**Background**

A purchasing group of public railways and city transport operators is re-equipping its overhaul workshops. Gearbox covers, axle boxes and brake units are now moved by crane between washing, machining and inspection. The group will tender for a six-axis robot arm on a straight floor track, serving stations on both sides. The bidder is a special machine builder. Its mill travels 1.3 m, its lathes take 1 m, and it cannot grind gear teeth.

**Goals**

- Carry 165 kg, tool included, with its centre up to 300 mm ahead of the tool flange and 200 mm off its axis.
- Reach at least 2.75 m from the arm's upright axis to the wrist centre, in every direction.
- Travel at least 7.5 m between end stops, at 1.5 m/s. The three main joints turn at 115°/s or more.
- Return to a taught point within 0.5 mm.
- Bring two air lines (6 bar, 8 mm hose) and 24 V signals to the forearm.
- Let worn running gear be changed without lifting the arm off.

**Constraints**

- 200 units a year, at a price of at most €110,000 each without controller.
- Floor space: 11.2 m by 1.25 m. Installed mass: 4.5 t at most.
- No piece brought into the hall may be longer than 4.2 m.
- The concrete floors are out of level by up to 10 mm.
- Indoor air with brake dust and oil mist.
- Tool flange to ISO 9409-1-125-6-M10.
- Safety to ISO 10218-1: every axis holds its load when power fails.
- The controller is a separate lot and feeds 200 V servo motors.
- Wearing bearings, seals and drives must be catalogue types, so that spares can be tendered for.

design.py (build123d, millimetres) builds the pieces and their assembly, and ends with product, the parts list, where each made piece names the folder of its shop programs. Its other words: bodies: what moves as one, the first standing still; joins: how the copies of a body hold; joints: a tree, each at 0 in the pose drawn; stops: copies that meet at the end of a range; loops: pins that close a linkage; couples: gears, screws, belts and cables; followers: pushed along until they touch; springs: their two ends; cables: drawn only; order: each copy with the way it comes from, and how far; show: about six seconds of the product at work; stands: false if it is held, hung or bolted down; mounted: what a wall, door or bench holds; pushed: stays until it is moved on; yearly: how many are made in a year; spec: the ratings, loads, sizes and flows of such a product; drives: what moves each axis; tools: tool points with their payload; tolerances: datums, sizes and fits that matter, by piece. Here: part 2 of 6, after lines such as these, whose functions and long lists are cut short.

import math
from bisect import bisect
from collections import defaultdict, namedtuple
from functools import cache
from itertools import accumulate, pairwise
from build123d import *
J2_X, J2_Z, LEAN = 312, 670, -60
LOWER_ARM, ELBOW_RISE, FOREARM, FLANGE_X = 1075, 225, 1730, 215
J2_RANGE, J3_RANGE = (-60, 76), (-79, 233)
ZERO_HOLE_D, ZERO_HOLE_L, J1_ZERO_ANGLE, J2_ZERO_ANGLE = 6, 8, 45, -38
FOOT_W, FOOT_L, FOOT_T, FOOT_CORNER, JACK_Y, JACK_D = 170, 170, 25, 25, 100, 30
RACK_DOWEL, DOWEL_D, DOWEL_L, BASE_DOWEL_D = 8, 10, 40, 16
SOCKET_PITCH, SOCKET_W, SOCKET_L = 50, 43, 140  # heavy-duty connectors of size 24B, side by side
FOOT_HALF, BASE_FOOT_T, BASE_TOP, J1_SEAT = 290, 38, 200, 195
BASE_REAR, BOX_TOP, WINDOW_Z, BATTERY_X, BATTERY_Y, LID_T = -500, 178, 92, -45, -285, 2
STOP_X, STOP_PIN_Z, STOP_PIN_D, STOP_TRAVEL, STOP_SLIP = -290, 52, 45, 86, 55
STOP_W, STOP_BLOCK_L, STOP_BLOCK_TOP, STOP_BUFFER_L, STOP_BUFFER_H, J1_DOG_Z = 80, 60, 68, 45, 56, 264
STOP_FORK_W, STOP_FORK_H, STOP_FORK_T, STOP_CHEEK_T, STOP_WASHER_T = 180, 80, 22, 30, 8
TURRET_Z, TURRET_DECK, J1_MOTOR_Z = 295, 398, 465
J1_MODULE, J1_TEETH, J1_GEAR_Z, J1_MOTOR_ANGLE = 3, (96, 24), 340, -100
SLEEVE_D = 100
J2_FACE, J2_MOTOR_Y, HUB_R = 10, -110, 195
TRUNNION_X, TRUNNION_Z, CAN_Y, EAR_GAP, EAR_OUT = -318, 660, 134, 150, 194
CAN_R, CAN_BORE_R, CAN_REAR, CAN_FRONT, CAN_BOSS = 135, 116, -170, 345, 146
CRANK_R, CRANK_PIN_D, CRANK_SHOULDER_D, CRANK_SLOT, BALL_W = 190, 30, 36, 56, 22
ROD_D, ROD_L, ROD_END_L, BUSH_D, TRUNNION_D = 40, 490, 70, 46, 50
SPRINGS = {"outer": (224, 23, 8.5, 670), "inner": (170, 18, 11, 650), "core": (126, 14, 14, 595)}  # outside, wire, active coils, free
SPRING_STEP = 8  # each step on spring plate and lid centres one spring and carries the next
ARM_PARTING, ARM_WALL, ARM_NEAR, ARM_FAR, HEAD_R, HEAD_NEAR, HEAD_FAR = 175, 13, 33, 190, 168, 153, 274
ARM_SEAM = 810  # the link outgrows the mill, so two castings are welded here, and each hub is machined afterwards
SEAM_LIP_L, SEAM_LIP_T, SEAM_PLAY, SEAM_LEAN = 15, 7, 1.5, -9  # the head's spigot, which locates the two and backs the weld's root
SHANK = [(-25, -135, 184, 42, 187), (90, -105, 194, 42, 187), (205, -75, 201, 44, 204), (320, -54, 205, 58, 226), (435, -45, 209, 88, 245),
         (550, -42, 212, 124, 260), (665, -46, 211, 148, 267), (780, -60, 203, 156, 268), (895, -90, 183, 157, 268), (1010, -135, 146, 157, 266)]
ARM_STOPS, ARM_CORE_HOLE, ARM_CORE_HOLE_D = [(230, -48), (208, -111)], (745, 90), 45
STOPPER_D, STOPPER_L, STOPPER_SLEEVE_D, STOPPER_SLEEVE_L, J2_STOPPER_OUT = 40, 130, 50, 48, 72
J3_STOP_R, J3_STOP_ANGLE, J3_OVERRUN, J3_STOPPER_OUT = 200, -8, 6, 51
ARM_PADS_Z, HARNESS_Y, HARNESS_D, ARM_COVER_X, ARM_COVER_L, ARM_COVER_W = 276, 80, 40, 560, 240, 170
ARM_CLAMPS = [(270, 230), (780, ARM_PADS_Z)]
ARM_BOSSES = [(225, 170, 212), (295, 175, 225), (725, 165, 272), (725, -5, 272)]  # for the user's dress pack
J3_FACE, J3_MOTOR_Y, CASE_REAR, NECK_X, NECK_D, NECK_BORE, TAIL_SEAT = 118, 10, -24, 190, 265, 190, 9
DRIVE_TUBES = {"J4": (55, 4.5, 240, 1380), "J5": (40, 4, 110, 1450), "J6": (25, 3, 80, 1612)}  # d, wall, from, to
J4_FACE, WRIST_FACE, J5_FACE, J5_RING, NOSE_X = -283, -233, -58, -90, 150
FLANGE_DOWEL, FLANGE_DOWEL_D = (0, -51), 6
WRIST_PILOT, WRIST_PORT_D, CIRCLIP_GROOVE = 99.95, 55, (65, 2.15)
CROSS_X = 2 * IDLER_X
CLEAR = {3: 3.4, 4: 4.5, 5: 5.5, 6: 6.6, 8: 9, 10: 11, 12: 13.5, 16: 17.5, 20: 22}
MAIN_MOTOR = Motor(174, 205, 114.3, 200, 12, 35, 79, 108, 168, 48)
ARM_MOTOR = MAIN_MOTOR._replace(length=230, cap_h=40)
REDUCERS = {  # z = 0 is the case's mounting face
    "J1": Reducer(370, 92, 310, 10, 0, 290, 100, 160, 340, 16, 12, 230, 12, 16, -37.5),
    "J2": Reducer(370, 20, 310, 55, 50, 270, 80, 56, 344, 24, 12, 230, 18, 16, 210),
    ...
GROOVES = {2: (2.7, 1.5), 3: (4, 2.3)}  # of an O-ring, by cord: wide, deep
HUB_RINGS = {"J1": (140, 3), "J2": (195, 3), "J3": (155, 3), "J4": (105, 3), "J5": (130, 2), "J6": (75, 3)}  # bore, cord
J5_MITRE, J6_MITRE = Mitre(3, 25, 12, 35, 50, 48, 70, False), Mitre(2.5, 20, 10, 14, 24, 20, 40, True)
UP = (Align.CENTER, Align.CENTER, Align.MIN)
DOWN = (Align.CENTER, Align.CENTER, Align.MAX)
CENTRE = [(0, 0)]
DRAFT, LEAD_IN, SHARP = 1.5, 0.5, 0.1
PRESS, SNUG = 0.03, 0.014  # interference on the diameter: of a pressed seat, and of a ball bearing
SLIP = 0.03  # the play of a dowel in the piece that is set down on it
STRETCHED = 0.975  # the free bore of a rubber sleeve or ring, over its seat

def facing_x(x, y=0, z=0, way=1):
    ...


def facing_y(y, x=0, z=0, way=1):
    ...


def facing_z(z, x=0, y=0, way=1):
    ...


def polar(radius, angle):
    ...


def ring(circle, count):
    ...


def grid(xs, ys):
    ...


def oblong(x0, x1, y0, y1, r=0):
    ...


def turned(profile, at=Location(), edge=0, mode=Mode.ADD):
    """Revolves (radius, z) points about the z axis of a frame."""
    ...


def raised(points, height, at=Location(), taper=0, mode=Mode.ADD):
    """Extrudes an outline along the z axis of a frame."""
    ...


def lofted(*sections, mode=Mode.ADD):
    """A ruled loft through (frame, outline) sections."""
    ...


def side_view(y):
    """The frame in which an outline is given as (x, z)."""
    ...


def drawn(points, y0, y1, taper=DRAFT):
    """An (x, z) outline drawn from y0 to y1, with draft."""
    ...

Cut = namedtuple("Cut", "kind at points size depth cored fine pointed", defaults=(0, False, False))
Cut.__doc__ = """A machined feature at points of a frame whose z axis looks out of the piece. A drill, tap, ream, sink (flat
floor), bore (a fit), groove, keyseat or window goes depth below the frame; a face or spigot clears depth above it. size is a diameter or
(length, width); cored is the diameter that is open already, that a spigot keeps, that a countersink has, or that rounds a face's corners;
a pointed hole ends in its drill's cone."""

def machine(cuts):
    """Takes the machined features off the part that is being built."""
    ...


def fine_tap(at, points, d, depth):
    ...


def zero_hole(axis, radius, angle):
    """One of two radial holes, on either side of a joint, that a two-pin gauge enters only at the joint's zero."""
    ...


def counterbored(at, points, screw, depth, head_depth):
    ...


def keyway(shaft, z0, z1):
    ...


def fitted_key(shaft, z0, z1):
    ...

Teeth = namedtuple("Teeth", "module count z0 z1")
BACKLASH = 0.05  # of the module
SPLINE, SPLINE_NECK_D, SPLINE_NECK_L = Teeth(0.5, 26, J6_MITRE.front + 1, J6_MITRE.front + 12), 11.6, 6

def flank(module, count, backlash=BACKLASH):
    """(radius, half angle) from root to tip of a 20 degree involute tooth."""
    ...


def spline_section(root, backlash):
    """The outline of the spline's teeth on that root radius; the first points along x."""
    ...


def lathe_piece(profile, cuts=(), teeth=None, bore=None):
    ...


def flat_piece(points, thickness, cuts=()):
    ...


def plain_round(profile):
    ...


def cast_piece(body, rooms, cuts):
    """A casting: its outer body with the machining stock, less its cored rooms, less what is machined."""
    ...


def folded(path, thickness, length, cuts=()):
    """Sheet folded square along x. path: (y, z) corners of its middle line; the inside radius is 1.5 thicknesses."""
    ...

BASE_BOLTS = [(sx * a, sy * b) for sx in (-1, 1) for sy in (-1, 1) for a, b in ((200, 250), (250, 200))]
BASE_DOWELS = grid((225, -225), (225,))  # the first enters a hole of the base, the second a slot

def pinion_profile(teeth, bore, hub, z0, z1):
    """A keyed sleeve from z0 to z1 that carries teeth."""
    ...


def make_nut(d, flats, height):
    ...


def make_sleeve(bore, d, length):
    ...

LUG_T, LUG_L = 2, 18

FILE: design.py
def make_earth_lug():
    """A ring lug on its toothed washer, which bites through the paint."""
    return flat_piece([(-6.5, -6.5, 5), (6, -6.5, 4), (LUG_L, -3), (LUG_L, 3), (6, 6.5, 4), (-6.5, 6.5, 5)], LUG_T, [Cut("drill", facing_z(LUG_T), CENTRE, 6.4, LUG_T)])


def make_o_ring(bore, cord):
    with BuildPart() as seal:
        Torus((bore + cord) / 2, cord / 2)
    return seal.part


def make_circlip():
    """DIN 472 62 x 2."""
    with BuildPart() as clip:
        turned(oblong(27, CIRCLIP_GROOVE[0] / 2, 0, 2))
        raised(oblong(0, 40, -8, 8), 2, mode=Mode.SUBTRACT)
    return clip.part


def make_sealing_cap():
    r = WRIST_PORT_D / 2
    return plain_round([(0, 0), (r, 0), (r, -8, 0.5), (r - 2, -8), (r - 2, -2), (0, -2)])


def make_set_screw(d, length):
    """ISO 4026, and the screw plug DIN 906."""
    with BuildPart() as plug:
        Cylinder(d / 2, length, align=DOWN)
        raised(ring(0.58 * d, 6), 0.4 * length, Pos(Z=-0.4 * length), mode=Mode.SUBTRACT)
    return plug.part


def make_lock_nut():
    """ISO 7040 M6."""
    with BuildPart() as nut:
        add(make_nut(6, 10, 5.2))
        turned([(3, 5.2), (4.7, 5.2), (4, 7), (3, 7)])
    return nut.part


def make_mitre_gear(gear):
    """A catalogue mitre gear: the cone's apex is the origin, the hub lies along z, the first tooth along x."""
    cone, lean = gear.module * gear.teeth / math.sqrt(2), math.sqrt(0.5)
    toe = 1 - gear.face / cone

    def on_back_cone(radius, angle=0):
        return Vector(*polar(radius * lean, angle), (2 * cone - radius) * lean)

    side = flank(gear.module, gear.teeth / lean)
    side.append((side[-1][0] + gear.module / 2, side[-1][1] / 2))
    gap = [on_back_cone(r, a / lean - 0.1) for r, a in side] + [on_back_cone(r, 360 / gear.teeth - a / lean + 0.1) for r, a in side[::-1]]
    tip, heel = on_back_cone(cone + gear.module), on_back_cone(cone - 2 * gear.module)
    recess = [(22, heel.Z * toe), (22, gear.front)] if gear.front > heel.Z * toe else [(heel.X * toe - 1, gear.front)]
    bore = gear.bore / 2 - 1.9 * SPLINE.module * gear.splined
    with BuildPart() as mitre:
        turned([(bore, gear.back), (gear.hub / 2, gear.back), (gear.hub / 2, max(heel.Z + 4, gear.front + 5)), (heel.X, heel.Z), (tip.X, tip.Z),
                (tip.X * toe, tip.Z * toe), (heel.X * toe, heel.Z * toe), *recess, (bore, gear.front)])
        with PolarLocations(0, gear.teeth):
            add(Solid.make_loft([Wire.make_polygon([p * (z / p.Z) for p in gap]) for z in (tip.Z * toe - 2, heel.Z + 1)], True), mode=Mode.SUBTRACT)
        if gear.splined:
            raised(spline_section(bore - 0.05, 0), gear.back, mode=Mode.SUBTRACT)
            turned(oblong(0, gear.bore / 2, SPLINE.z1 + 2, gear.back), mode=Mode.SUBTRACT)
        else:
            keyway(gear.bore, gear.front - 1, gear.back)
    return mitre.part


CLAMP_HOLES, CLAMP_H = grid((0,), (-29, 29)), 50


def make_harness_clamp():
    with BuildPart() as clamp:
        raised(oblong(-15, 15, -38, 38, 6), CLAMP_H)
        machine([Cut("drill", facing_x(15, z=CLAMP_H / 2), CENTRE, HARNESS_D, 30), Cut("drill", facing_z(CLAMP_H), CLAMP_HOLES, CLEAR[8], CLAMP_H)])
    return clamp.part


# ================================================================ servo motors: z = 0 is the flange, the shaft points along z
MOTOR_FLANGE, SHAFT_SHOULDER = 17, 10
CORD = 3  # of the O-ring round a pilot


def sealed_bore(at, d, depth, cored):
    """The bore for a pilot, with the recess for its O-ring."""
    wide, deep = GROOVES[CORD]
    return [Cut("bore", at, CENTRE, d, depth, cored), Cut("sink", at, CENTRE, d + 2 * wide, deep, d - 1)]


def motor_seat(motor, at, depth, cored=0):
    return [*sealed_bore(at, motor.pilot, depth, cored), Cut("tap", at, ring(motor.circle, 4), motor.screw, 25 if motor.screw == 12 else 18)]


def power_plug(motor):
    return (0, -motor.square / 2 - 32, 24 - motor.length)


def encoder_plug(motor):
    return (0, -motor.cap / 2 - 16, -motor.length - 16)


def make_motor_stator(motor):
    half, rear, bore, journal = motor.square / 2, -motor.length, motor.rotor / 2 + 1, motor.shaft / 2 + 15
    corners = motor.square / math.cos(math.pi / 8)
    with BuildPart() as stator:
        raised(oblong(-half, half, -half, half, 14), MOTOR_FLANGE, Pos(Z=-MOTOR_FLANGE))
        raised(ring(corners - 8, 8), motor.length, Pos(Z=rear))
        raised(ring(corners - 2, 8), 50, Pos(Z=rear))
        raised(ring(corners - 2, 8), 36, Pos(Z=-36))
        turned(oblong(0, motor.pilot / 2 - 0.02, -1, 5), edge=LEAD_IN)
        with Locations(facing_y(power_plug(motor)[1], z=power_plug(motor)[2])):
            Cylinder(17, 36, align=UP)
        turned([(0, 5), (motor.shaft / 2 + 4, 5), (motor.shaft / 2 + 4, -3), (journal, -3), (journal, -20), (half - 14, -20), (half - 14, -32),
                (bore, -32), (bore, rear + 62), (half - 14, rear + 62), (half - 14, rear + 20), (journal, rear + 20), (journal, rear + 5),
                (8, rear + 5), (8, rear), (0, rear)], mode=Mode.SUBTRACT)
        machine([Cut("drill", facing_z(0), ring(motor.circle, 4), CLEAR[motor.screw], MOTOR_FLANGE)])
    return stator.part


def rotor_cuts(motor):
    return [Cut("tap", facing_z(motor.shaft_l), CENTRE, 8, 22)]


def make_motor_rotor(motor):
    """Shaft, two bearings, magnets and the brake's disc."""
    r, rear, journal = motor.shaft / 2, -motor.length, motor.shaft / 2 + 14.95
    with BuildPart() as rotor:
        turned([(0, motor.shaft_l), (r - 1, motor.shaft_l), (r, motor.shaft_l - 1), (r, SHAFT_SHOULDER), (r + 3, SHAFT_SHOULDER),
                (r + 3, rear + 6), (6, rear + 6), (6, rear - 16), (0, rear - 16)])
        for radius, z0, z1 in ((journal, -19, -3.1), (motor.rotor / 2, rear + 62, -32), (motor.rotor / 2 - 4, rear + 44, rear + 48),
                               (journal, rear + 5.1, rear + 19)):
            turned(oblong(0, radius, z0, z1))
        fitted_key(motor.shaft, SHAFT_SHOULDER + 6, motor.shaft_l - 4)
        machine(rotor_cuts(motor))
    return rotor.part


def make_motor_brake(motor):
    inner, outer, disc, z = motor.shaft / 2 + 6, motor.square / 2 - 15, motor.rotor / 2 - 2, 20 - motor.length
    return plain_round([(inner, z), (outer, z), (outer, z + 34), (inner, z + 34), (inner, z + 28.2), (disc, z + 28.2), (disc, z + 23.8), (inner, z + 23.8)])


def make_motor_encoder(motor):
    rear = -motor.length
    return plain_round([(6.1, rear), (32, rear), (32, rear - 28, 3), (0, rear - 28), (0, rear - 17), (6.1, rear - 17)])


def make_motor_cap(motor):
    r, rear, end = motor.cap / 2, -motor.length, -motor.length - motor.cap_h
    with BuildPart() as cap:
        turned([(0, rear), (r, rear), (r - 3, end + 8, 8), (0.6 * r, end + 6), (0.55 * r, end, 2), (0, end)])
        with Locations(facing_y(encoder_plug(motor)[1], z=encoder_plug(motor)[2])):
            Cylinder(10, 22, align=UP)
        turned([(0, rear), (r - 4, rear), (r - 7, end + 11, 5), (0, end + 9)], mode=Mode.SUBTRACT)
    return cap.part


# ================================================================ cycloidal reducers, each with its own pair of main bearings
def case_holes(axis):
    return ring(REDUCERS[axis].circle, REDUCERS[axis].count)


def hub_holes(axis):
    return ring(REDUCERS[axis].hub_circle, REDUCERS[axis].hub_count)


def carrier_profile(unit, play):
    """The carrier's outside, with the ridges of its two main bearings."""
    r, z0, z1 = unit.hub / 2 - 0.02 + play, -unit.back, unit.flange + unit.front
    rear = z0 + 12 if unit.pilot - unit.hub > 12 else 12
    ridges = [(r + dr, z + dz) for z in (rear, z1 - 12) for dr, dz in ((0, -6), (5, 0), (0, 6))]
    return [(0, z0 + 2 * (not play)), (r, z0 + 2 * (not play)), *ridges, (r, unit.face + 10 * play), (0, unit.face + 10 * play)]


def case_seals(axis):
    """(face, bore, cord) of the O-ring on each side of the flange that is bolted to something."""
    unit = REDUCERS[axis]
    return [(at, unit.pilot, CORD) for at in (facing_z(0, way=-1), facing_z(unit.flange))[:2 if axis == "J5" else 1]]


def hub_seal(axis):
    return facing_z(J5_RING - J5_FACE, way=-1) if axis == "J5" else facing_z(REDUCERS[axis].face), *HUB_RINGS[axis]


def ring_groove(face, bore, cord):
    wide, deep = GROOVES[cord]
    turned(oblong(bore / 2 - 0.02, bore / 2 + wide, -deep, 0), face, mode=Mode.SUBTRACT)


def reducer_case_cuts(axis):
    unit = REDUCERS[axis]
    if axis == "J2":
        return [Cut("tap", facing_z(0, way=-1), case_holes(axis), unit.screw, unit.flange)]
    return counterbored(facing_z(unit.flange), case_holes(axis), unit.screw, unit.flange, 18 if axis == "J1" else unit.screw + 1)[:1 if axis == "J5" else 2]


def make_reducer_case(axis):
    unit = REDUCERS[axis]
    with BuildPart() as case:
        turned(oblong(0, unit.d / 2, 0, unit.flange), edge=1)
        turned(oblong(0, unit.pilot / 2 - 0.02, -unit.back, unit.flange + unit.front), edge=1)
        turned(carrier_profile(unit, 0.2), mode=Mode.SUBTRACT)
        for seal in case_seals(axis):
            ring_groove(*seal)
        machine(reducer_case_cuts(axis))
    return case.part


def reducer_carrier_cuts(axis):
    unit = REDUCERS[axis]
    face = facing_z(unit.face)
    if axis == "J5":
        return counterbored(face, hub_holes(axis), unit.hub_screw, 70, 14)
    register = {"J1": (134, 5), "J4": (100, 6), "J6": (70, 5)}.get(axis)
    dowel = [Cut("ream", face, [FLANGE_DOWEL], FLANGE_DOWEL_D - PRESS / 2, 10)] if axis == "J6" else []
    return [Cut("tap", face, hub_holes(axis), unit.hub_screw, 2.2 * unit.hub_screw), *dowel] + [Cut("sink", face, CENTRE, *size) for size in [register] if size]


def make_reducer_carrier(axis):
    unit = REDUCERS[axis]
    with BuildPart() as carrier:
        turned(carrier_profile(unit, 0), edge=1)
        if axis == "J5":
            seat = J5_RING - J5_FACE
            turned([(0, seat - 5), (44.98, seat - 5), (44.98, seat), (70, seat), (70, 0), (0, 0)], edge=1)
        turned(oblong(0, unit.input / 2 + 0.1, -80, 60 if axis == "J1" else 110), mode=Mode.SUBTRACT)
        turned(oblong(0, unit.input / 2 + 4.1, 9.9, 22.1), mode=Mode.SUBTRACT)
        if axis == "J1":
            Cylinder(SLEEVE_D / 2 + 10, 2 * unit.face, mode=Mode.SUBTRACT)
        ring_groove(*hub_seal(axis))
        machine(reducer_carrier_cuts(axis))
    return carrier.part


CENTRE_GEAR_HOLES = ring(140, 8)
INPUT_CUTS = {"J1": [Cut("tap", facing_z(TURRET_Z - J1_GEAR_Z, way=-1), CENTRE_GEAR_HOLES, 8, 20)],
              "J5": [Cut("tap", facing_z(J5_RING + J5_MITRE.front + 1, way=-1), CENTRE, 8, 20)],
              "J6": [Cut("tap", facing_z(CROSS_X + J6_MITRE.front + 1 - NOSE_X, way=-1), CENTRE, 5, 14)]}


def make_reducer_input(axis):
    unit = REDUCERS[axis]
    r = unit.input / 2
    with BuildPart() as shaft:
        if axis == "J1":
            seat = TURRET_Z - J1_GEAR_Z
            turned([(53, seat - 8), (59.98, seat - 8), (59.98, seat), (r, seat), (r, 59), (53, 59)], edge=1)
        elif axis in ("J2", "J3", "J4"):
            bore, start = {"J2": (ARM_MOTOR.shaft, -100), "J3": (ARM_MOTOR.shaft, -88), "J4": (DRIVE_TUBES["J4"][0], -13)}[axis]
            turned(oblong(bore / 2, r, start, 36), edge=1)
            keyway(bore, start, 36)
        else:
            gear, end = J5_MITRE if axis == "J5" else J6_MITRE, INPUT_CUTS[axis][0].at.position.Z
            shoulder = end - 1 + gear.back - gear.front
            seat = shoulder - 4 if gear.splined else end
            turned([(0, seat), (gear.bore / 2, seat), (gear.bore / 2, shoulder), (r, shoulder), (r, 32), (0, 32)], edge=0.5)
            if gear.splined:
                raised(spline_section(SPLINE_NECK_D / 2, BACKLASH), seat - end, Pos(Z=end))
            else:
                fitted_key(gear.bore, end + 2, shoulder - 2)
        turned(oblong(r - 1, r + 4, 10, 22))
        machine(INPUT_CUTS.get(axis, ()))
    return shaft.part


# ================================================================ base
REAR_FACE, BATTERY_FACE = facing_x(BASE_REAR, z=WINDOW_Z, way=-1), facing_y(BATTERY_Y, BATTERY_X, WINDOW_Z, -1)
REAR_HOLES, LID_HOLES, STOP_HOLES = grid((-125, 125), (-62, 62)), grid((-98, 98), (-62, 62)), grid((-64, 64), (-74, 74))
SOCKETS, AIR_INLETS = grid([28 - k * SOCKET_PITCH for k in range(3)], (0,)), grid((74,), (25, -25))  # main power, wrist power, signals
SOCKET_HOLES = grid((-16, 16), (-65, 65))  # heavy-duty connector 24B
HOLDER_Z, HOLDER_HOLES, BOARD_Z, BOARD_SIZE, BOARD_HOLES = 17, grid((-77, 77), (0,)), -37, (110, 30), grid((-50, 50), (-10, 10))
EARTH_AT, STANDOFF_H, BOARD_PLUG_X, BATTERY_LID_T = (74, 0), 7, 36, 4
BASE_CUTS = [
    Cut("face", facing_z(0, -105, way=-1), CENTRE, (840, 620), 4),
    Cut("sink", facing_z(BASE_FOOT_T + 4), BASE_BOLTS, 42, 4),
    Cut("face", facing_z(BASE_TOP), CENTRE, 390, 6, 90),
    Cut("bore", facing_z(BASE_TOP), CENTRE, REDUCERS["J1"].hub, BASE_TOP - J1_SEAT, 90),
    Cut("bore", facing_z(J1_SEAT), CENTRE, SLEEVE_D, 32, 90),
    Cut("drill", facing_z(J1_SEAT), hub_holes("J1"), CLEAR[16], 32),
    Cut("sink", facing_z(164, way=-1), hub_holes("J1"), 28, 4),
    Cut("face", facing_z(BOX_TOP, STOP_X), CENTRE, (STOP_FORK_W + 8, 290), 5),
    Cut("ream", facing_z(0, *BASE_DOWELS[0], -1), CENTRE, BASE_DOWEL_D + SLIP, 22),
    Cut("keyseat", facing_z(0, *BASE_DOWELS[1], -1), CENTRE, (BASE_DOWEL_D + 6, BASE_DOWEL_D + SLIP), 20),
    Cut("tap", facing_z(BOX_TOP, STOP_X), STOP_HOLES, 20, 43),
]
J1_DRAIN_Z = 180
J1_DRAIN = facing_y(189, z=J1_DRAIN_Z)
BASE_LAST_HOLES = [Cut("drill", facing_z(J1_SEAT), [(0, 63)], 10, 18, pointed=True), Cut("drill", J1_DRAIN, CENTRE, 10.5, 125, pointed=True),
                   fine_tap(J1_DRAIN * Pos(Z=4), CENTRE, 12, 20), zero_hole(Pos(Z=BASE_TOP - 10), 188, J1_ZERO_ANGLE)]
BASE_JIG_HOLES = [Cut("drill", facing_z(BASE_TOP + 4), ring(170, 12), 10, 40), Cut("drill", facing_z(BOX_TOP + 4, STOP_X), STOP_HOLES, 10, 40),
                  Cut("drill", facing_z(BASE_FOOT_T + 4), [*grid((-265, 265), (-160, 160)), *grid((140,), (-265, 265))], 10, BASE_FOOT_T + 10),
                  Cut("drill", facing_z(BASE_FOOT_T + 4), BASE_BOLTS, 24, BASE_FOOT_T + 10),
                  Cut("tap", REAR_FACE, REAR_HOLES, 6, 14), Cut("tap", BATTERY_FACE, LID_HOLES, 6, 14)]


@cache
def base_body():
    h, cut, under = FOOT_HALF, 55, Pos(Z=-4)
    with BuildPart() as base:
        raised([(x, y, 20) for x, y in ((h, cut - h), (h, h - cut), (h - cut, h), (cut - h, h), (-h, h - cut), (-h, cut - h), (cut - h, -h), (h - cut, -h))],
               BASE_FOOT_T + 6, under, 3)
        turned([(0, 0), (276, 0), (274, 42), (252, 50, 20), (194, 150, 120), (186, BASE_TOP + 4), (0, BASE_TOP + 4)])
        for box in (oblong(-470, -100, -135, 135, 20), oblong(BASE_REAR - 9, -440, -200, 200, 14), oblong(BATTERY_X - 118, BATTERY_X + 118, BATTERY_Y - 9, -100, 14)):
            with BuildPart():
                raised(box, BOX_TOP, under, DRAFT)
                fillet(faces().sort_by(Axis.Z)[-1].edges(), 6)
        raised(oblong(-STOP_FORK_W / 2, STOP_FORK_W / 2, -120, 120, 12), 14, Pos(STOP_X, 0, BOX_TOP - 10), 5)
    return base.part


@cache
def base_room():
    """The hollow under the base, with the windows and flat seats of the connector plate and the battery lid."""
    under = Pos(Z=-6)
    with BuildPart() as room:
        turned([(0, -6), (240, -6), (226, 45), (158, 165, 20), (47, 165), (45, BASE_TOP + 30), (0, BASE_TOP + 30)])
        raised(oblong(BASE_REAR + 18, -100, -116, 116, 16), 152, under, 2)
        raised(oblong(BASE_REAR + 19, -457, -182, 182, 8), 150, under, 1)
        raised(oblong(BATTERY_X - 98, BATTERY_X + 98, BATTERY_Y + 16, -90, 10), 162, under, 2)
        for face, half, wide, high in ((REAR_FACE, 215, 97, 58), (BATTERY_FACE, 130, 88, 56)):
            raised(oblong(-wide, wide, -high, high, 11), 32, face * Pos(Z=-30))
            raised(oblong(-half, half, -98, 98), 40, face)
    return room.part


def make_base():
    return cast_piece(base_body(), [base_room()], BASE_JIG_HOLES + BASE_CUTS + BASE_LAST_HOLES)


CONNECTOR_PLATE, CONNECTOR_PLATE_T, BATTERY_LID = oblong(-140, 140, -76, 76, 8), 6, oblong(-108, 108, -74, 74, 8)
SOCKET_WINDOWS = [oblong(x - 17.5, x + 17.5, y - 56, y + 56, 3) for x, y in SOCKETS]
CONNECTOR_PLATE_CUTS = [*(Cut("tap", facing_z(CONNECTOR_PLATE_T, *at), SOCKET_HOLES, 4, 10) for at in SOCKETS),
                        Cut("tap", facing_z(CONNECTOR_PLATE_T), [EARTH_AT], 6, 11), fine_tap(facing_z(CONNECTOR_PLATE_T), AIR_INLETS, 20, 13)]
BATTERY_LID_CUTS = [Cut("tap", facing_z(BATTERY_LID_T, y=y), points, 3, 7) for y, points in ((HOLDER_Z, HOLDER_HOLES), (BOARD_Z, BOARD_HOLES))]


def make_connector_plate():
    with BuildPart() as plate:
        raised(CONNECTOR_PLATE, CONNECTOR_PLATE_T)
        for window in SOCKET_WINDOWS:
            raised(window, CONNECTOR_PLATE_T, mode=Mode.SUBTRACT)
        machine([Cut("drill", facing_z(CONNECTOR_PLATE_T), REAR_HOLES, CLEAR[6], CONNECTOR_PLATE_T), *CONNECTOR_PLATE_CUTS])
    return plate.part


def make_battery_lid():
    return flat_piece(BATTERY_LID, BATTERY_LID_T, [Cut("drill", facing_z(BATTERY_LID_T), LID_HOLES, CLEAR[6], BATTERY_LID_T), *BATTERY_LID_CUTS])


def make_base_connector():
    """A keyed heavy-duty socket, size 24B, with its plug's hood."""
    with BuildPart() as plug:
        raised(oblong(-SOCKET_W / 2, SOCKET_W / 2, -SOCKET_L / 2, SOCKET_L / 2, 4), 5)
        raised(oblong(-21, 21, -60, 60, 6), 58, taper=2)
        raised(oblong(-17, 17, -54, 54, 3), 14, Pos(Z=-14))
        raised(ring(41, 6), 74)
        machine([Cut("drill", facing_z(5), SOCKET_HOLES, CLEAR[4], 5)])
    return plug.part


CELLS_X, CELL_D, CELL_L = [35 * (k - 1.5) for k in range(4)], 33, 61  # IEC LR20


def make_cell_holder():
    with BuildPart() as holder:
        raised(oblong(-83, 83, -8, 8, 3), 3)
        raised(oblong(-71, 71, -34, 34, 1), 22.5)
        machine([Cut("drill", facing_z(3), HOLDER_HOLES, CLEAR[3], 3), Cut("sink", facing_y(CELL_L / 2, z=2 + CELL_D / 2), grid(CELLS_X, (0,)), CELL_D, CELL_L)])
    return holder.part


def make_cell():
    return plain_round([(0, 0), (CELL_D / 2, 0, 1), (CELL_D / 2, CELL_L - 2, 1), (4.5, CELL_L - 2), (4.5, CELL_L), (0, CELL_L)])


def make_backup_board():
    """Fuses the cells and holds the encoders up while they are changed"""
    a, b = (v / 2 for v in BOARD_SIZE)
    return flat_piece(oblong(-a, a, -b, b), 1.6, [Cut("drill", facing_z(1.6), BOARD_HOLES, 3.2, 1.6)])


STOP_CHEEK_Y = STOP_TRAVEL + STOP_BLOCK_L / 2 + STOP_BUFFER_L
STOP_END = STOP_CHEEK_Y + STOP_CHEEK_T
STOP_LOCK, STOP_LOCKS = facing_x(-STOP_W / 2, z=STOP_PIN_Z, way=-1), grid((STOP_CHEEK_T / 2 - STOP_END, STOP_END - STOP_CHEEK_T / 2), (0,))
STOP_HOLDING_HOLES = Cut("drill", facing_z(STOP_FORK_T + 3), grid((-68, 68), (-178, 178)), 9, STOP_FORK_T + 8)  # these hold the casting on the mill
STOP_FORK_CUTS = [Cut("face", facing_z(0, way=-1), CENTRE, (STOP_FORK_W + 40, 2 * STOP_END + 50), 3),
                  *(Cut("face", facing_z(STOP_FORK_H, 0, y), CENTRE, (STOP_W + 66, 64), 4) for y, _ in STOP_LOCKS),
                  *(Cut("face", facing_z(STOP_FORK_T, 0, side * (STOP_CHEEK_Y - 32)), CENTRE, (STOP_W + 66, 64), STOP_FORK_H - STOP_FORK_T) for side in (-1, 1)),
                  Cut("face", facing_z(STOP_FORK_T), CENTRE, (STOP_FORK_W + 66, 2 * STOP_CHEEK_Y), 3),
                  Cut("keyseat", facing_z(STOP_FORK_T) * Rot(Z=90), [p[::-1] for p in STOP_HOLES], (CLEAR[20] + 2 * STOP_SLIP, CLEAR[20]), STOP_FORK_T + 0.5)]
STOP_FORK_HOLES = [*(Cut("drill", facing_y(side * STOP_END, z=STOP_PIN_Z, way=side), CENTRE, STOP_PIN_D + 0.25, STOP_CHEEK_T + 14) for side in (-1, 1)),
                   Cut("tap", STOP_LOCK, STOP_LOCKS, 10, 26)]
STOP_BLOCK = oblong(-STOP_W / 2, STOP_W / 2, STOP_FORK_T + 0.5 - STOP_PIN_Z, STOP_BLOCK_TOP)
STOP_BLOCK_CUTS = [Cut("bore", facing_z(STOP_BLOCK_L), CENTRE, STOP_PIN_D + 0.25, STOP_BLOCK_L + 0.5)]


@cache
def stop_fork_body():
    with BuildPart() as fork:
        for way, height in ((-1, 3), (1, STOP_FORK_T + 3)):
            raised(oblong(-STOP_FORK_W / 2, STOP_FORK_W / 2, -STOP_END - 6, STOP_END + 6, 16), height, facing_z(0, way=way), DRAFT)
        for turn in (0, 180):
            raised(oblong(-STOP_W / 2, STOP_W / 2, STOP_CHEEK_Y - 4, STOP_END, 4), STOP_FORK_H - STOP_FORK_T + 3, Rot(Z=turn) * Pos(Z=STOP_FORK_T), DRAFT)
    return fork.part


def make_stop_fork():
    return cast_piece(stop_fork_body(), [], [STOP_HOLDING_HOLES, *STOP_FORK_CUTS, *STOP_FORK_HOLES])


def make_stop_block():
    """It slides in grease, and the fork's floor keeps it upright; wherever it was left, the dog meets a square face."""
    return flat_piece(STOP_BLOCK, STOP_BLOCK_L, STOP_BLOCK_CUTS)


def make_stop_pin():
    return plain_round(oblong(0, STOP_PIN_D / 2, -STOP_END, STOP_END))


def make_stop_buffer():
    bore = Cut("drill", facing_z(STOP_BUFFER_L), CENTRE, STRETCHED * STOP_PIN_D, STOP_BUFFER_L)
    return flat_piece(oblong(-STOP_W / 2, STOP_W / 2, -STOP_BUFFER_H / 2, STOP_BUFFER_H / 2, 4), STOP_BUFFER_L, [bore])


SLEEVE_SEAT = (SLEEVE_D + 3 * PRESS) / 2
CABLE_SLEEVE = [(44, 170, 2), (SLEEVE_SEAT, 170), (SLEEVE_SEAT, J1_SEAT), (54, J1_SEAT), (54, J1_SEAT + 4.5),
                (SLEEVE_D / 2, J1_SEAT + 4.5), (SLEEVE_D / 2, TURRET_DECK + 2), (44, TURRET_DECK + 2, 3)]
CENTRE_GEAR_TEETH = Teeth(J1_MODULE, J1_TEETH[0], 0, 28)
CENTRE_GEAR = [(60, 0), (J1_MODULE * (J1_TEETH[0] / 2 + 1), 0), (J1_MODULE * (J1_TEETH[0] / 2 + 1), 28), (124, 28), (116, 16, 3), (60, 16)]
CENTRE_GEAR_CUTS = [Cut("drill", facing_z(16), CENTRE_GEAR_HOLES, CLEAR[8], 16)]
J1_PINION_TEETH = Teeth(J1_MODULE, J1_TEETH[1], J1_MOTOR_Z - J1_GEAR_Z - 29, J1_MOTOR_Z - J1_GEAR_Z + 1)
J1_PINION = pinion_profile(J1_PINION_TEETH, MAIN_MOTOR.shaft, 56, SHAFT_SHOULDER, J1_PINION_TEETH.z1)


def make_cable_sleeve():
    return lathe_piece(CABLE_SLEEVE)


def make_centre_gear():
    return lathe_piece(CENTRE_GEAR, CENTRE_GEAR_CUTS, CENTRE_GEAR_TEETH)


def make_j1_pinion():
    return lathe_piece(J1_PINION, teeth=J1_PINION_TEETH, bore=MAIN_MOTOR.shaft)


# ================================================================ turret, parted at y = 0
J1_MOTOR_AT = polar(J1_MODULE * sum(J1_TEETH) / 2, J1_MOTOR_ANGLE)
J1_MOTOR_SEAT, J2_MOTOR_SEAT = facing_z(J1_MOTOR_Z, *J1_MOTOR_AT), facing_y(J2_MOTOR_Y, J2_X, J2_Z, -1)
J2_AXIS, J2_SEAT, J2_SCREW_SEAT = facing_y(0, J2_X, J2_Z), facing_y(J2_FACE, J2_X, J2_Z), facing_y(-62, J2_X, J2_Z, -1)
EARS = [facing_y(CAN_Y + side * EAR_OUT, TRUNNION_X, TRUNNION_Z, side) for side in (-1, 1)]
TRUNNION_HOLES = ring(70, 4)
TURRET_CLAMP = facing_z(366, 70, 285) * Rot(Z=20)
TURRET_NIPPLES = [facing_z(TURRET_DECK + 4, -110, 60), facing_y(J2_MOTOR_Y, J2_X, J2_Z + 104, -1)]
TURRET_PLUGS = [Pos(*J1_MOTOR_AT, z) * Rot(Z=angle) * facing_x(r) for angle, r, z in ((-64, 82, 392), (-90, 118, 449))]  # J1's grease outlet and vent
TURRET_BOSSES = [facing_x(372, z=z) for z in (385, 440)]  # for the user's gear
EAR_PADS = [(facing_y(CAN_Y + EAR_OUT + 2, x, z), half, holes)
            for x, z, half, holes in ((-135, 420, (43, 25), grid((-22, 22), (0,))), (-228, 490, (18, 35), grid((0,), (-18, 18))))]
LIFTING_FACE, LIFTING_HOLES = facing_y(CAN_Y + EAR_OUT + 8, z=338), grid((-225, -200, -175, 20, 45, 70), (0,))  # for the fork-lift brackets
NEAR_EAR = [(TRUNNION_X - 75, TRUNNION_Z + 45, 55), (190, 808), (190, 580), (-130, 590, 60), (-110, 330), (-235, 330), (-270, 520, 150),
            (TRUNNION_X - 60, TRUNNION_Z - 45, 55)]
FAR_EAR = [(TRUNNION_X - 80, TRUNNION_Z + 60, 55), (TRUNNION_X + 55, TRUNNION_Z + 65, 55), (-110, 450, 140), (10, 410, 20), (10, 320, 6), (-245, 320, 6),
           (-270, 520, 150), (TRUNNION_X - 55, TRUNNION_Z - 45, 55)]
CHEEK_POCKET = [(30, [(104, 410), (268, 392), (290, 464), (122, 556)]), (-40, [(106, 410), (252, 392), (278, 464), (128, 550)]),
                (-72, [(122, 408), (214, 398), (250, 466), (156, 520)]), (-125, [(118, 404), (170, 402), (182, 422), (132, 448)])]
TURRET_JIG_HOLES = [Cut("tap", TURRET_CLAMP, CLAMP_HOLES, 8, 16),
                    *(cut for at in TURRET_NIPPLES for cut in (Cut("drill", at, CENTRE, 6, 58), fine_tap(at, CENTRE, 10, 14))),
                    *(cut for at in TURRET_PLUGS for cut in (Cut("drill", at, CENTRE, 6, 68), fine_tap(at, CENTRE, 12, 16))),
                    *(Cut("tap", at, CENTRE, 10, 24) for at in TURRET_BOSSES),
                    *(Cut("tap", at, holes, 10, 20) for at, _, holes in EAR_PADS), Cut("tap", LIFTING_FACE, LIFTING_HOLES, 12, 26),
                    zero_hole(Pos(Z=324), 230, J1_ZERO_ANGLE), zero_hole(J2_AXIS * Pos(Z=-4), HUB_R, J2_ZERO_ANGLE - 90)]
TURRET_CUTS = [
    Cut("face", facing_z(TURRET_Z, way=-1), CENTRE, 410, 9, 300),
    Cut("bore", facing_z(TURRET_Z, way=-1), CENTRE, REDUCERS["J1"].pilot, 12, 300),
    Cut("tap", facing_z(TURRET_Z, way=-1), case_holes("J1"), 12, 22),
    Cut("face", J1_MOTOR_SEAT, CENTRE, 244, 8, 104),
    *motor_seat(MAIN_MOTOR, J1_MOTOR_SEAT, 10, 104),
    Cut("bore", facing_z(372, way=-1), CENTRE, 120, 12, 104),
    Cut("face", J2_SEAT, CENTRE, 400, 4, 300),
    Cut("drill", J2_SEAT, case_holes("J2"), CLEAR[12], 88),
    Cut("bore", J2_SEAT, CENTRE, REDUCERS["J2"].pilot, 58, 296),
    Cut("face", J2_MOTOR_SEAT, CENTRE, 262, 4, 104),
    *motor_seat(ARM_MOTOR, J2_MOTOR_SEAT, 10, 104),
    Cut("sink", J2_SCREW_SEAT * Pos(Z=50), case_holes("J2"), 20, 50),
    *(cut for ear in EARS for cut in (Cut("face", ear, CENTRE, 112, 4), Cut("bore", ear, CENTRE, TRUNNION_D, 46), Cut("tap", ear, TRUNNION_HOLES, 8, 20))),
]


@cache
def turret_body():
    cheek = [(78, 330), (225, 312, 10), (290, 330, 30), (310, 420, 80), (440, 535, 20), (J2_X, J2_Z), (130, 640), (78, 500, 80)]
    shelf = [(400, 520), (470, 520, 20), (562, 560, 6), (560, 584, 6), (480, 578)]
    dog_root = [(215, 314), (262, 305), (342, 305, 4), (348, 345), (215, 345)]
    pad = [(270, 340), (350, 340, 10), (360, 462, 10), (300, 470)]
    with BuildPart() as turret:
        turned([(0, TURRET_Z - 9), (190, TURRET_Z - 3), (196, 306), (230, 310, 8), (228, 358, 12), (172, 392, 30), (0, TURRET_DECK + 3)])
        turned([(0, -12), (16, -12), (13, 0), (0, 0)], TURRET_NIPPLES[0])
        turned([(0, 302), (104, 308, 8), (104, 350, 8), (82, 356, 8), (82, 405, 12), (118, 436, 5), (118, J1_MOTOR_Z + 3), (0, J1_MOTOR_Z + 8)], Pos(*J1_MOTOR_AT))
        turned([(0, J2_MOTOR_Y - 4), (124, J2_MOTOR_Y - 4), (130, -80, 10), (HUB_R - 3, -70, 8), (HUB_R, 0), (HUB_R - 1, J2_FACE + 4), (0, J2_FACE + 4)], J2_AXIS)
        for points, near, far in ((cheek, -46, 6), (shelf, -44, 8), (dog_root, -34, 34), (pad, -22, 22)):
            drawn(points, 0, near)
            drawn(points, 0, far)
        with BuildPart():  # the dog: its flanks lie flat on the stop block half way into a buffer
            raised([(-20, -31, 24), (46, -22, 16), (46, 22, 16), (-20, 31, 24)], 46, Pos(-STOP_X, 0, J1_DOG_Z))
            raised([(-40, 1.5), (0, 0), (40, 1.5), (40, 50), (-40, 50)], 200, facing_x(200, z=J1_DOG_Z), mode=Mode.INTERSECT)
        for at in TURRET_BOSSES:
            turned([(0, -22), (18, -22), (14, -0.5), (0, 0)], at)
        lofted((side_view(-40), [(84, 345, 10), (240, 345, 10), (385, 505, 10), (150, 610, 10)]),
               (side_view(-72), [(86, 346, 10), (212, 346, 10), (290, 478, 10), (148, 575, 10)]),
               (side_view(-185), [(90, 349, 6), (122, 349, 6), (124, 370, 6), (94, 378, 6)]))
        drawn(oblong(-262, -60, 309, 359, 10), 0, -205)
        drawn(oblong(-262, 128, 309, 367, 10), 0, CAN_Y + EAR_OUT + 8, 1.2)
        turned([(0, -26), (48, -26), (44, 0), (0, 0)], TURRET_CLAMP)
        for points, side, ear in ((NEAR_EAR, -1, EARS[0]), (FAR_EAR, 1, EARS[1])):
            drawn(points, CAN_Y + side * EAR_GAP, CAN_Y + side * (EAR_OUT - 6), 3)
            turned([(0, -10), (52, -10), (49, 4), (0, 4)], ear)
        for at, (a, b), _ in EAR_PADS:
            raised(oblong(-a, a, -b, b, 8), 10, at * Pos(Z=-10), 8)
    return turret.part

@cache
def turret_rooms():
    """The cored gear room of J1, the seat of J2's reducer, and the pocket in the cheek."""
    with BuildPart() as gears:
        turned([(0, TURRET_Z - 10), (151, TURRET_Z - 10), (151, 325, 4), (206, 329, 6), (206, 347, 6), (162, 372, 8), (52, 372),
                (52, TURRET_DECK + 10), (0, TURRET_DECK + 10)])
        turned([(0, 324), (30, 324, 4), (52, 331, 4), (52, J1_MOTOR_Z + 10), (0, J1_MOTOR_Z + 10)], Pos(*J1_MOTOR_AT))
    with BuildPart() as barrel:
        turned([(0, J2_MOTOR_Y - 5), (52, J2_MOTOR_Y - 5), (53, -82, 6), (140, -53, 6), (149, -46), (151, J2_FACE + 5), (0, J2_FACE + 5)], J2_AXIS)
    with BuildPart() as pocket:
        lofted(*((side_view(y), [(x, z, 8) for x, z in corners]) for y, corners in CHEEK_POCKET))
    return gears.part, barrel.part, pocket.part


def make_turret():
    return cast_piece(turret_body(), turret_rooms(), TURRET_JIG_HOLES + TURRET_CUTS)


# ================================================================ balancer: z along the rod from the trunnions
CAN_HOLES, CAN_LID_T = ring(CAN_R + CAN_BORE_R, 12), 20
CAN_CUTS = [Cut("face", facing_z(CAN_FRONT), CENTRE, 2 * CAN_R + 10, 6, 2 * CAN_BORE_R - 6),
            Cut("bore", facing_z(CAN_FRONT), CENTRE, 2 * CAN_BORE_R + 4, 6, 2 * CAN_BORE_R - 2),
            Cut("tap", facing_z(CAN_FRONT), CAN_HOLES, 8, 25),
            *(cut for side in (-1, 1) for cut in (Cut("face", facing_x(side * CAN_BOSS, way=side), CENTRE, 100, 4),
                                                  Cut("bore", facing_x(side * CAN_BOSS, way=side), CENTRE, TRUNNION_D, 22)))]
# With the plug out, a jack screw M30x2 x 80 in the can's bottom bears on the rod's screw and takes the springs' 16.5 kN off the crank pin
CAN_JACK = facing_z(CAN_REAR - 12, way=-1)
CAN_JIG_HOLES = [fine_tap(CAN_JACK * Pos(Z=4), CENTRE, JACK_D, 30)]
SPRING_SEATS = [(outside / 2 - wire - 0.5, (k + rise) * SPRING_STEP) for k, (outside, wire, *_) in enumerate(SPRINGS.values()) for rise in (0, 1)]
PILOT_TOP = SPRING_SEATS[-1][1]
CAN_LID = [(BUSH_D / 2, -45), (36, -45), (40, -4 - PILOT_TOP, 4), *((r, -4 - z) for r, z in SPRING_SEATS[::-1]),
           (CAN_BORE_R + 1.95, -4), (CAN_BORE_R + 1.95, 0), (CAN_R, 0), (CAN_R, CAN_LID_T, 2), (BUSH_D / 2, CAN_LID_T)]
CAN_LID_CUTS = counterbored(facing_z(CAN_LID_T), CAN_HOLES, 8, CAN_LID_T, 8)
PISTON = [(11, -12), (16, -12), (16, -20), (CAN_BORE_R - 3, -20, 15), (CAN_BORE_R - 3, 0), *SPRING_SEATS,
          (ROD_D / 2 + 0.05, PILOT_TOP), (ROD_D / 2 + 0.05, 5), (11, 5)]
TRUNNION_JOURNAL, TRUNNION_END = ROD_D - 0.06, CAN_BOSS - EAR_OUT - 20
TRUNNION_PIN = [(0, 10), (44, 10, 2), (44, 0), (TRUNNION_D / 2 - 0.02, 0), (TRUNNION_D / 2 - 0.02, CAN_BOSS - EAR_OUT + 0.4),
                (TRUNNION_JOURNAL / 2, CAN_BOSS - EAR_OUT + 0.4), (TRUNNION_JOURNAL / 2, TRUNNION_END), (0, TRUNNION_END)]
TRUNNION_PIN_CUTS = [Cut("drill", facing_z(10), TRUNNION_HOLES, CLEAR[8], 10), fine_tap(facing_z(10), CENTRE, 10, 12),
                     Cut("drill", facing_z(10), CENTRE, 8, 10 - TRUNNION_END)]  # grease passes through the pin and out along the bush
CRANK_SEAT_Z = ARM_FAR - 2
CRANK_SHOULDER, CRANK_SPACER_L = CRANK_SEAT_Z - CAN_Y - BALL_W / 2, (CRANK_SLOT - BALL_W) / 2 + 4
CRANK_JOURNALS = (CRANK_PIN_D - 0.02, CRANK_SHOULDER_D - 0.02)
CRANK_PIN = [(0, 8), (35, 8, 1), (35, 0), (CRANK_JOURNALS[1] / 2, 0), (CRANK_JOURNALS[1] / 2, -CRANK_SHOULDER), (CRANK_JOURNALS[0] / 2, -CRANK_SHOULDER),
             (CRANK_JOURNALS[0] / 2, -112), (0, -112)]
CRANK_PIN_HOLES = grid((-27, 27), (0,))
CRANK_PIN_CUTS = [Cut("drill", facing_z(8), CRANK_PIN_HOLES, CLEAR[8], 8)]
CRANK_SPACER = oblong(CRANK_PIN_D / 2 + 0.1, CRANK_SHOULDER_D / 2 - 0.1, 0, CRANK_SPACER_L)


@cache
def can_body():
    with BuildPart() as can:
        turned([(0, CAN_REAR - 16), (CAN_R, CAN_REAR + 6, 34), (CAN_R, CAN_FRONT + 3), (0, CAN_FRONT + 8)])
        for side in (-1, 1):
            turned([(0, 100), (56, 100), (42, CAN_BOSS + 4), (0, CAN_BOSS + 4)], facing_x(0, way=side))
    return can.part


def can_room():
    return plain_round([(0, CAN_REAR + 2), (CAN_BORE_R, CAN_REAR + 21, 16), (CAN_BORE_R, CAN_FRONT + 10), (0, CAN_FRONT + 10)])


def make_balancer_can():
    return cast_piece(can_body(), [can_room()], CAN_CUTS + CAN_JIG_HOLES)


def make_balancer_lid():
    return lathe_piece(CAN_LID, CAN_LID_CUTS)


def make_spring_plate():
    return lathe_piece(PISTON)


ROD_CUTS = [Cut("tap", facing_z(0, way=-1), CENTRE, 20, 40), fine_tap(facing_z(ROD_L), CENTRE, 30, 50)]


def make_balancer_rod():
    with BuildPart() as rod:
        Cylinder(ROD_D / 2, ROD_L, align=UP)
        machine(ROD_CUTS)
    return rod.part


BALL_R = 20.35


def make_rod_end():
    """ISO 12240-4 series E, size 30, with its lock nut."""
    with BuildPart() as eye:
        turned(oblong(0, 15, -110, -42))
        raised(oblong(-9, 9, -11, 11), 14, Pos(Z=-44))
        raised(ring(46 / math.cos(math.pi / 6), 6), 15, Pos(Z=-ROD_END_L))
        turned(oblong(0, 36.5, -9.5, 9.5), facing_x(0), edge=1)
        Sphere(BALL_R + 0.03, rotation=(0, 90, 0), mode=Mode.SUBTRACT)
    return eye.part


def make_rod_end_ball():
    with BuildPart() as ball:
        Sphere(BALL_R)
        turned(oblong(CRANK_PIN_D / 2, BALL_R + 1, -BALL_W / 2, BALL_W / 2), mode=Mode.INTERSECT)
    return ball.part


def make_trunnion_pin():
    return lathe_piece(TRUNNION_PIN, TRUNNION_PIN_CUTS)


def make_crank_pin():
    return lathe_piece(CRANK_PIN, CRANK_PIN_CUTS)


def make_crank_spacer():
    """Faced at assembly so that the crank pin's shoulder clamps the rod end's ball against it."""
    return lathe_piece(CRANK_SPACER)


TRUNNION = Vector(TRUNNION_X, CAN_Y, TRUNNION_Z)
ROD_LINE = Vector(J2_X, CAN_Y, J2_Z) + Vector(-CRANK_R, 0, 0).rotate(Axis.Y, LEAN) - TRUNNION
SPRING_START = ROD_LINE.length - ROD_END_L - ROD_L - 5


def spring_ends(which):
    seat = SPRING_STEP * list(SPRINGS).index(which)
    return SPRING_START + seat, CAN_FRONT - 4 - seat


def make_spring(which):
    (outside, wire, *_), (start, end) = SPRINGS[which], spring_ends(which)
    return make_sleeve(outside - 2 * wire, outside, end - start)


# ================================================================ lower arm
def shank_section(x, y0, y1, z0, z1, fullness=7):
    """A nearly square section, widest at the parting, that leans in from there by the draft."""
    y, half, halves = (y0 + y1) / 2, (y1 - y0) / 2, []
    mid = min(max(ARM_PARTING, z0 + 12), z1 - 12)
    for high in (z1 - mid, z0 - mid):
        lean = math.tan(math.radians(2 * DRAFT)) * abs(high)
        turns = [k * math.pi / 400 for k in range(401)]
        rise = [abs(math.sin(t)) ** (2 / fullness) if 0 < k < 400 else 0 for k, t in enumerate(turns)]
        fine = [Vector(x, y + (half - lean * r) * math.copysign(abs(math.cos(t)) ** (2 / fullness), math.cos(t)), mid + high * r) for t, r in zip(turns, rise)]
        run = [0, *accumulate((b - a).length for a, b in zip(fine, fine[1:]))]
        spots = [(bisect(run, s := run[-1] * k / 16) - 1, s) for k in range(1, 16)]
        points = [fine[0], *(fine[i] + (fine[i + 1] - fine[i]) * ((s - run[i]) / (run[i + 1] - run[i])) for i, s in spots), fine[-1]]
        ways = [Vector(0, -lean, way * high).normalized() * min(run[-1] / 16, abs(high)) for way in (1, -1)]
        halves.append(Edge.make_spline(points, ways, parameters=list(range(17)), scale=False))
    return Wire(halves)


@cache
def shank(wall=0):
    """A loft through the rows, and through a section on the smooth curve half way between each two."""
    rows = [(x, y0 + wall, y1 - wall, z0 + wall, z1 - wall) for x, y0, y1, z0, z1 in SHANK]
    ends = [[2 * p - q for p, q in zip(*pair)] for pair in (rows[:2], rows[:-3:-1])]
    led = [ends[0], *rows, ends[1]]
    halves = [[(9 * (b + c) - a - d) / 16 for a, b, c, d in zip(*led[k:k + 4])] for k in range(len(rows) - 1)]
    return Solid.make_loft([shank_section(*row) for row in sorted([*rows, *map(tuple, halves)])])


J2_HUB_Z, J3_HUB_Z, HUB_WEB = J2_FACE + REDUCERS["J2"].face, J3_FACE + REDUCERS["J3"].face, 32
CRANK_SEAT = facing_z(CRANK_SEAT_Z, 0, -CRANK_R)
ARM_CLAMP_SEATS = [facing_z(z, x, HARNESS_Y) for x, z in ARM_CLAMPS]
ARM_COVER_SEAT, ARM_COVER_HOLES = facing_z(ARM_PADS_Z, ARM_COVER_X, HARNESS_Y), grid((-100, 100), (-72, 72))
ARM_STOP_SEAT = facing_z(ARM_NEAR, way=-1)
HUB_VENTS = {"J2": facing_z(J2_HUB_Z + 50), "J3": facing_z(J3_HUB_Z + 50, LOWER_ARM)}  # both reducers are greased from the motor's side
HUB_RELIEF = {"J2": 184, "J3": 146}
# These hold the casting on the mill; they open into the grease room, so they are plugged, and the lowest is its outlet
HUB_PLUGS = {axis: fine_tap(facing_z(seat + HUB_WEB + 3, x), ring(HUB_RELIEF[axis] - 18, 6), 12, HUB_WEB + 2)
             for axis, x, seat in (("J2", 0, J2_HUB_Z), ("J3", LOWER_ARM, J3_HUB_Z))}


def hub_cuts(axis, x, seat):
    vent = HUB_VENTS[axis]
    return [Cut("face", facing_z(seat - 6, x, way=-1), CENTRE, REDUCERS[axis].hub + (40 if axis == "J2" else 110), 6, HUB_RELIEF[axis]),
            Cut("bore", facing_z(seat - 6, x, way=-1), CENTRE, REDUCERS[axis].hub, 6, HUB_RELIEF[axis]),
            Cut("drill", facing_z(seat, x, way=-1), hub_holes(axis), CLEAR[16], HUB_WEB + 4),
            Cut("sink", facing_z(seat + HUB_WEB + 6, x), hub_holes(axis), 28, 6),
            Cut("sink", vent * Pos(Z=6), CENTRE, 22, 6), fine_tap(vent, CENTRE, 12, 16), Cut("drill", vent, CENTRE, 6, 52)]


ARM_CUTS = [*hub_cuts("J2", 0, J2_HUB_Z),
            Cut("face", CRANK_SEAT, CENTRE, 76, 4), Cut("bore", CRANK_SEAT, CENTRE, CRANK_SHOULDER_D, CRANK_SHOULDER + BALL_W + CRANK_SPACER_L),
            Cut("bore", CRANK_SEAT, CENTRE, CRANK_PIN_D, 118), Cut("tap", CRANK_SEAT, CRANK_PIN_HOLES, 8, 18),
            *(cut for at in ARM_CLAMP_SEATS for cut in (Cut("face", at, CENTRE, 100, 4), Cut("tap", at, CLAMP_HOLES, 8, 15))),
            Cut("sink", ARM_COVER_SEAT * Pos(Z=4), ARM_COVER_HOLES, 36, 4), Cut("tap", ARM_COVER_SEAT, ARM_COVER_HOLES, 6, 15),
            Cut("bore", ARM_STOP_SEAT, ARM_STOPS, STOPPER_D - PRESS, STOPPER_L - J2_STOPPER_OUT)]
ARM_JIG_HOLES = [HUB_PLUGS["J2"], zero_hole(Pos(Z=45), HUB_R - 4, J2_ZERO_ANGLE), *(Cut("tap", Pos(*p), CENTRE, 8, 14) for p in ARM_BOSSES)]
ARM_HOLDING_HOLE = Cut("drill", facing_z(ARM_PADS_Z, ARM_CORE_HOLE[0] - 8, ARM_CORE_HOLE[1]), CENTRE, 10, 30)
HEAD_CUTS, HEAD_JIG_HOLES = hub_cuts("J3", LOWER_ARM, J3_HUB_Z), [HUB_PLUGS["J3"], zero_hole(Pos(LOWER_ARM, 0, 190), HEAD_R, -90)]
STOP_BOSS = [(150, 0), (262, 8, 30), (266, 60, 30), (232, 156, 34), (120, 120)]
# The lug that J3's stop pin meets at either end, between these angles from the line to J2
J3_LUG = [J3_STOP_ANGLE + 90 + end + way * (J3_OVERRUN + math.degrees(math.asin(STOPPER_SLEEVE_D / 2 / J3_STOP_R))) for end, way in zip(J3_RANGE, (-1, 1))]
J3_TRACK_R, J3_TRACK_Z = J3_STOP_R + STOPPER_SLEEVE_D / 2 + 4, J3_FACE + J3_STOPPER_OUT + 3


def shank_length(wall, x0, x1):
    return shank(wall).split(Plane.YZ.offset(x0), Keep.TOP).split(Plane.YZ.offset(x1), Keep.BOTTOM)


@cache
def arm_body():
    with BuildPart() as arm:
        add(shank())
        split(bisect_by=Plane.YZ.offset(ARM_SEAM), keep=Keep.BOTTOM)
        turned([(0, ARM_NEAR), (HUB_R - 4, ARM_NEAR, 5), (HUB_R, ARM_PARTING), (HUB_R - 1, ARM_FAR, 10), (0, ARM_FAR)])
        for way, height in ((1, ARM_FAR - ARM_PARTING + 1), (-1, ARM_PARTING - 72)):
            raised([(-105, -150 * way), (0, (-CRANK_R - 60) * way, 42), (105, -150 * way)], height, facing_z(ARM_PARTING, way=way), DRAFT)
        for at in ARM_CLAMP_SEATS:
            raised(oblong(-22, 22, -46, 46, 12), 28, at * Pos(Z=-24), 8)
        for x, y in ARM_COVER_HOLES:
            turned([(0, -50), (22, -50), (14, 3), (0, 3)], ARM_COVER_SEAT * Pos(x, y))
        for p in ARM_BOSSES:
            turned([(0, -18), (18, -18), (13, 0, 2), (0, 0)], Pos(*p))
        raised([(x, -y, *r) for x, y, *r in STOP_BOSS], 30, ARM_STOP_SEAT * Pos(Z=-30), 3)
    return arm.part


@cache
def head_body():
    centre = Pos(LOWER_ARM, 0)
    corners = ((150, J3_LUG[0]), (J3_TRACK_R + 8, J3_LUG[0]), (J3_TRACK_R + 8, J3_LUG[0] - 6), (J3_STOP_R + 10, J3_LUG[1]), (150, J3_LUG[1]))
    lug = [(LOWER_ARM - x, y) for x, y in (polar(*corner) for corner in corners)]
    with BuildPart() as head:
        add(shank())
        split(bisect_by=Plane.YZ.offset(ARM_SEAM), keep=Keep.TOP)
        add(shank_length(ARM_WALL + SEAM_PLAY, ARM_SEAM - SEAM_LIP_L, ARM_SEAM + 5))
        turned([(0, 140), (J3_TRACK_R + 4, 140), (J3_TRACK_R, J3_TRACK_Z), (0, J3_TRACK_Z)], centre, mode=Mode.SUBTRACT)
        turned([(0, HEAD_NEAR - 3), (HEAD_R - 1, HEAD_NEAR - 3), (HEAD_R, ARM_PARTING), (HEAD_R - 4, HEAD_FAR, 16), (0, HEAD_FAR)], centre)
        for way, height in ((1, 30), (-1, ARM_PARTING - HEAD_NEAR + 2)):
            raised([(x, y * way, 3) for x, y in lug], height, facing_z(ARM_PARTING, way=way), DRAFT)
    return head.part


def hub_rooms(axis):
    """The recess for a hub's screws, and the well for its reducer."""
    x, seat, r, top = (0, J2_HUB_Z, 160, ARM_FAR) if axis == "J2" else (LOWER_ARM, J3_HUB_Z, 128, HEAD_FAR)
    floor, relief = seat + HUB_WEB + 3, HUB_RELIEF[axis] / 2
    with BuildPart() as recess:
        turned([(0, seat + 53), (20, seat + 53, 4), (30, floor, 8), (r, floor, 6), (r + 3, top + 30), (0, top + 30)], Pos(x, 0))
        split(bisect_by=Plane.XZ.offset(CRANK_R - 54), keep=Keep.BOTTOM)
    with BuildPart() as well:
        mouth = [(163, ARM_NEAR - 30), (159, seat - 9, 3), (relief + 3, seat - 9)] if axis == "J2" else [(relief + 8, seat - 40)]
        turned([(0, mouth[0][1]), *mouth, (relief, seat + 8, 3), (0, seat + 8)], Pos(x, 0))
    return recess.part, well.part


@cache
def arm_rooms():
    """The hollow of the shank, the slot for the balancer's rod, and the rooms of the hub."""
    with BuildPart() as hollow:
        add(shank_length(ARM_WALL, 140, ARM_SEAM + 5))
        Cylinder(186, 600, mode=Mode.SUBTRACT)
        raised(STOP_BOSS, STOPPER_L - J2_STOPPER_OUT + 9, Pos(Z=ARM_NEAR), mode=Mode.SUBTRACT)
        turned([(0, 190), (27, 190), (25, 250), (0, 250)], Pos(345, 140))
        turned(oblong(0, ARM_CORE_HOLE_D / 2, 135, 200), Pos(*ARM_CORE_HOLE))
    with BuildPart() as slot:
        raised(oblong(-270, 39 - CRANK_R, CAN_Y - CRANK_SLOT / 2, CAN_Y + CRANK_SLOT / 2, 5), 300, facing_x(-150))
    return hollow.part, slot.part, *hub_rooms("J2")


@cache
def head_rooms():
    with BuildPart() as hollow:
        add(shank_length(ARM_WALL, ARM_SEAM + SEAM_LIP_L, LOWER_ARM - 90))
        add(shank_length(ARM_WALL + SEAM_PLAY + SEAM_LIP_T, ARM_SEAM - SEAM_LIP_L - 5, ARM_SEAM + SEAM_LIP_L + 5))
        turned([(0, 140), (400, 140), (400, J3_TRACK_Z + ARM_WALL), (154, J3_TRACK_Z + ARM_WALL), (154, 300), (0, 300)], Pos(LOWER_ARM, 0), mode=Mode.SUBTRACT)
    return hollow.part, *hub_rooms("J3")


def make_lower_arm():
    return cast_piece(arm_body(), arm_rooms(), [ARM_HOLDING_HOLE, *ARM_JIG_HOLES, *ARM_CUTS])


def make_lower_arm_head():
    return cast_piece(head_body(), head_rooms(), HEAD_JIG_HOLES + HEAD_CUTS)


ARM_COVER = [(-ARM_COVER_W / 2, 1), (-56, 1), (-56, 50), (56, 50), (56, 1), (ARM_COVER_W / 2, 1)]
ARM_COVER_CUTS = [Cut("drill", facing_z(LID_T, ARM_COVER_L / 2), ARM_COVER_HOLES, 7, LID_T)]


def make_harness_cover():
    return folded(ARM_COVER, LID_T, ARM_COVER_L, ARM_COVER_CUTS)


STOPPER = oblong(0, STOPPER_D / 2, 0, STOPPER_L)
STOPPER_CUTS = [Cut("tap", facing_z(STOPPER_L), CENTRE, 12, 25)]  # for a puller: a pin that has stopped the arm is renewed


def make_arm_stop_pin():
    return lathe_piece(STOPPER, STOPPER_CUTS)


# ================================================================ elbow, parted at y = 0
FOREARM_AXIS, NECK_SEAT = facing_x(0, z=ELBOW_RISE), facing_x(NECK_X, z=ELBOW_RISE)
NECK_HOLES, GUARD_HOLES = ring(240, 12), [(-162, 150), (-162, 320), (-28, -114)]
NECK_DOWEL = (120, 0)
J3_MOTOR_SEAT, ELBOW_NIPPLE = facing_y(J3_MOTOR_Y, way=-1), facing_x(108, 112, 322)
ELBOW_OUTLET = facing_y(147, 50, 206)
J3_NIPPLE = facing_y(40) * Rot(Z=135) * facing_x(176.5)  # grease enters on the motor's side, crosses the reducer and leaves by the arm's hub
J3_STOP_SEAT = facing_y(J3_FACE, *polar(J3_STOP_R, J3_STOP_ANGLE))
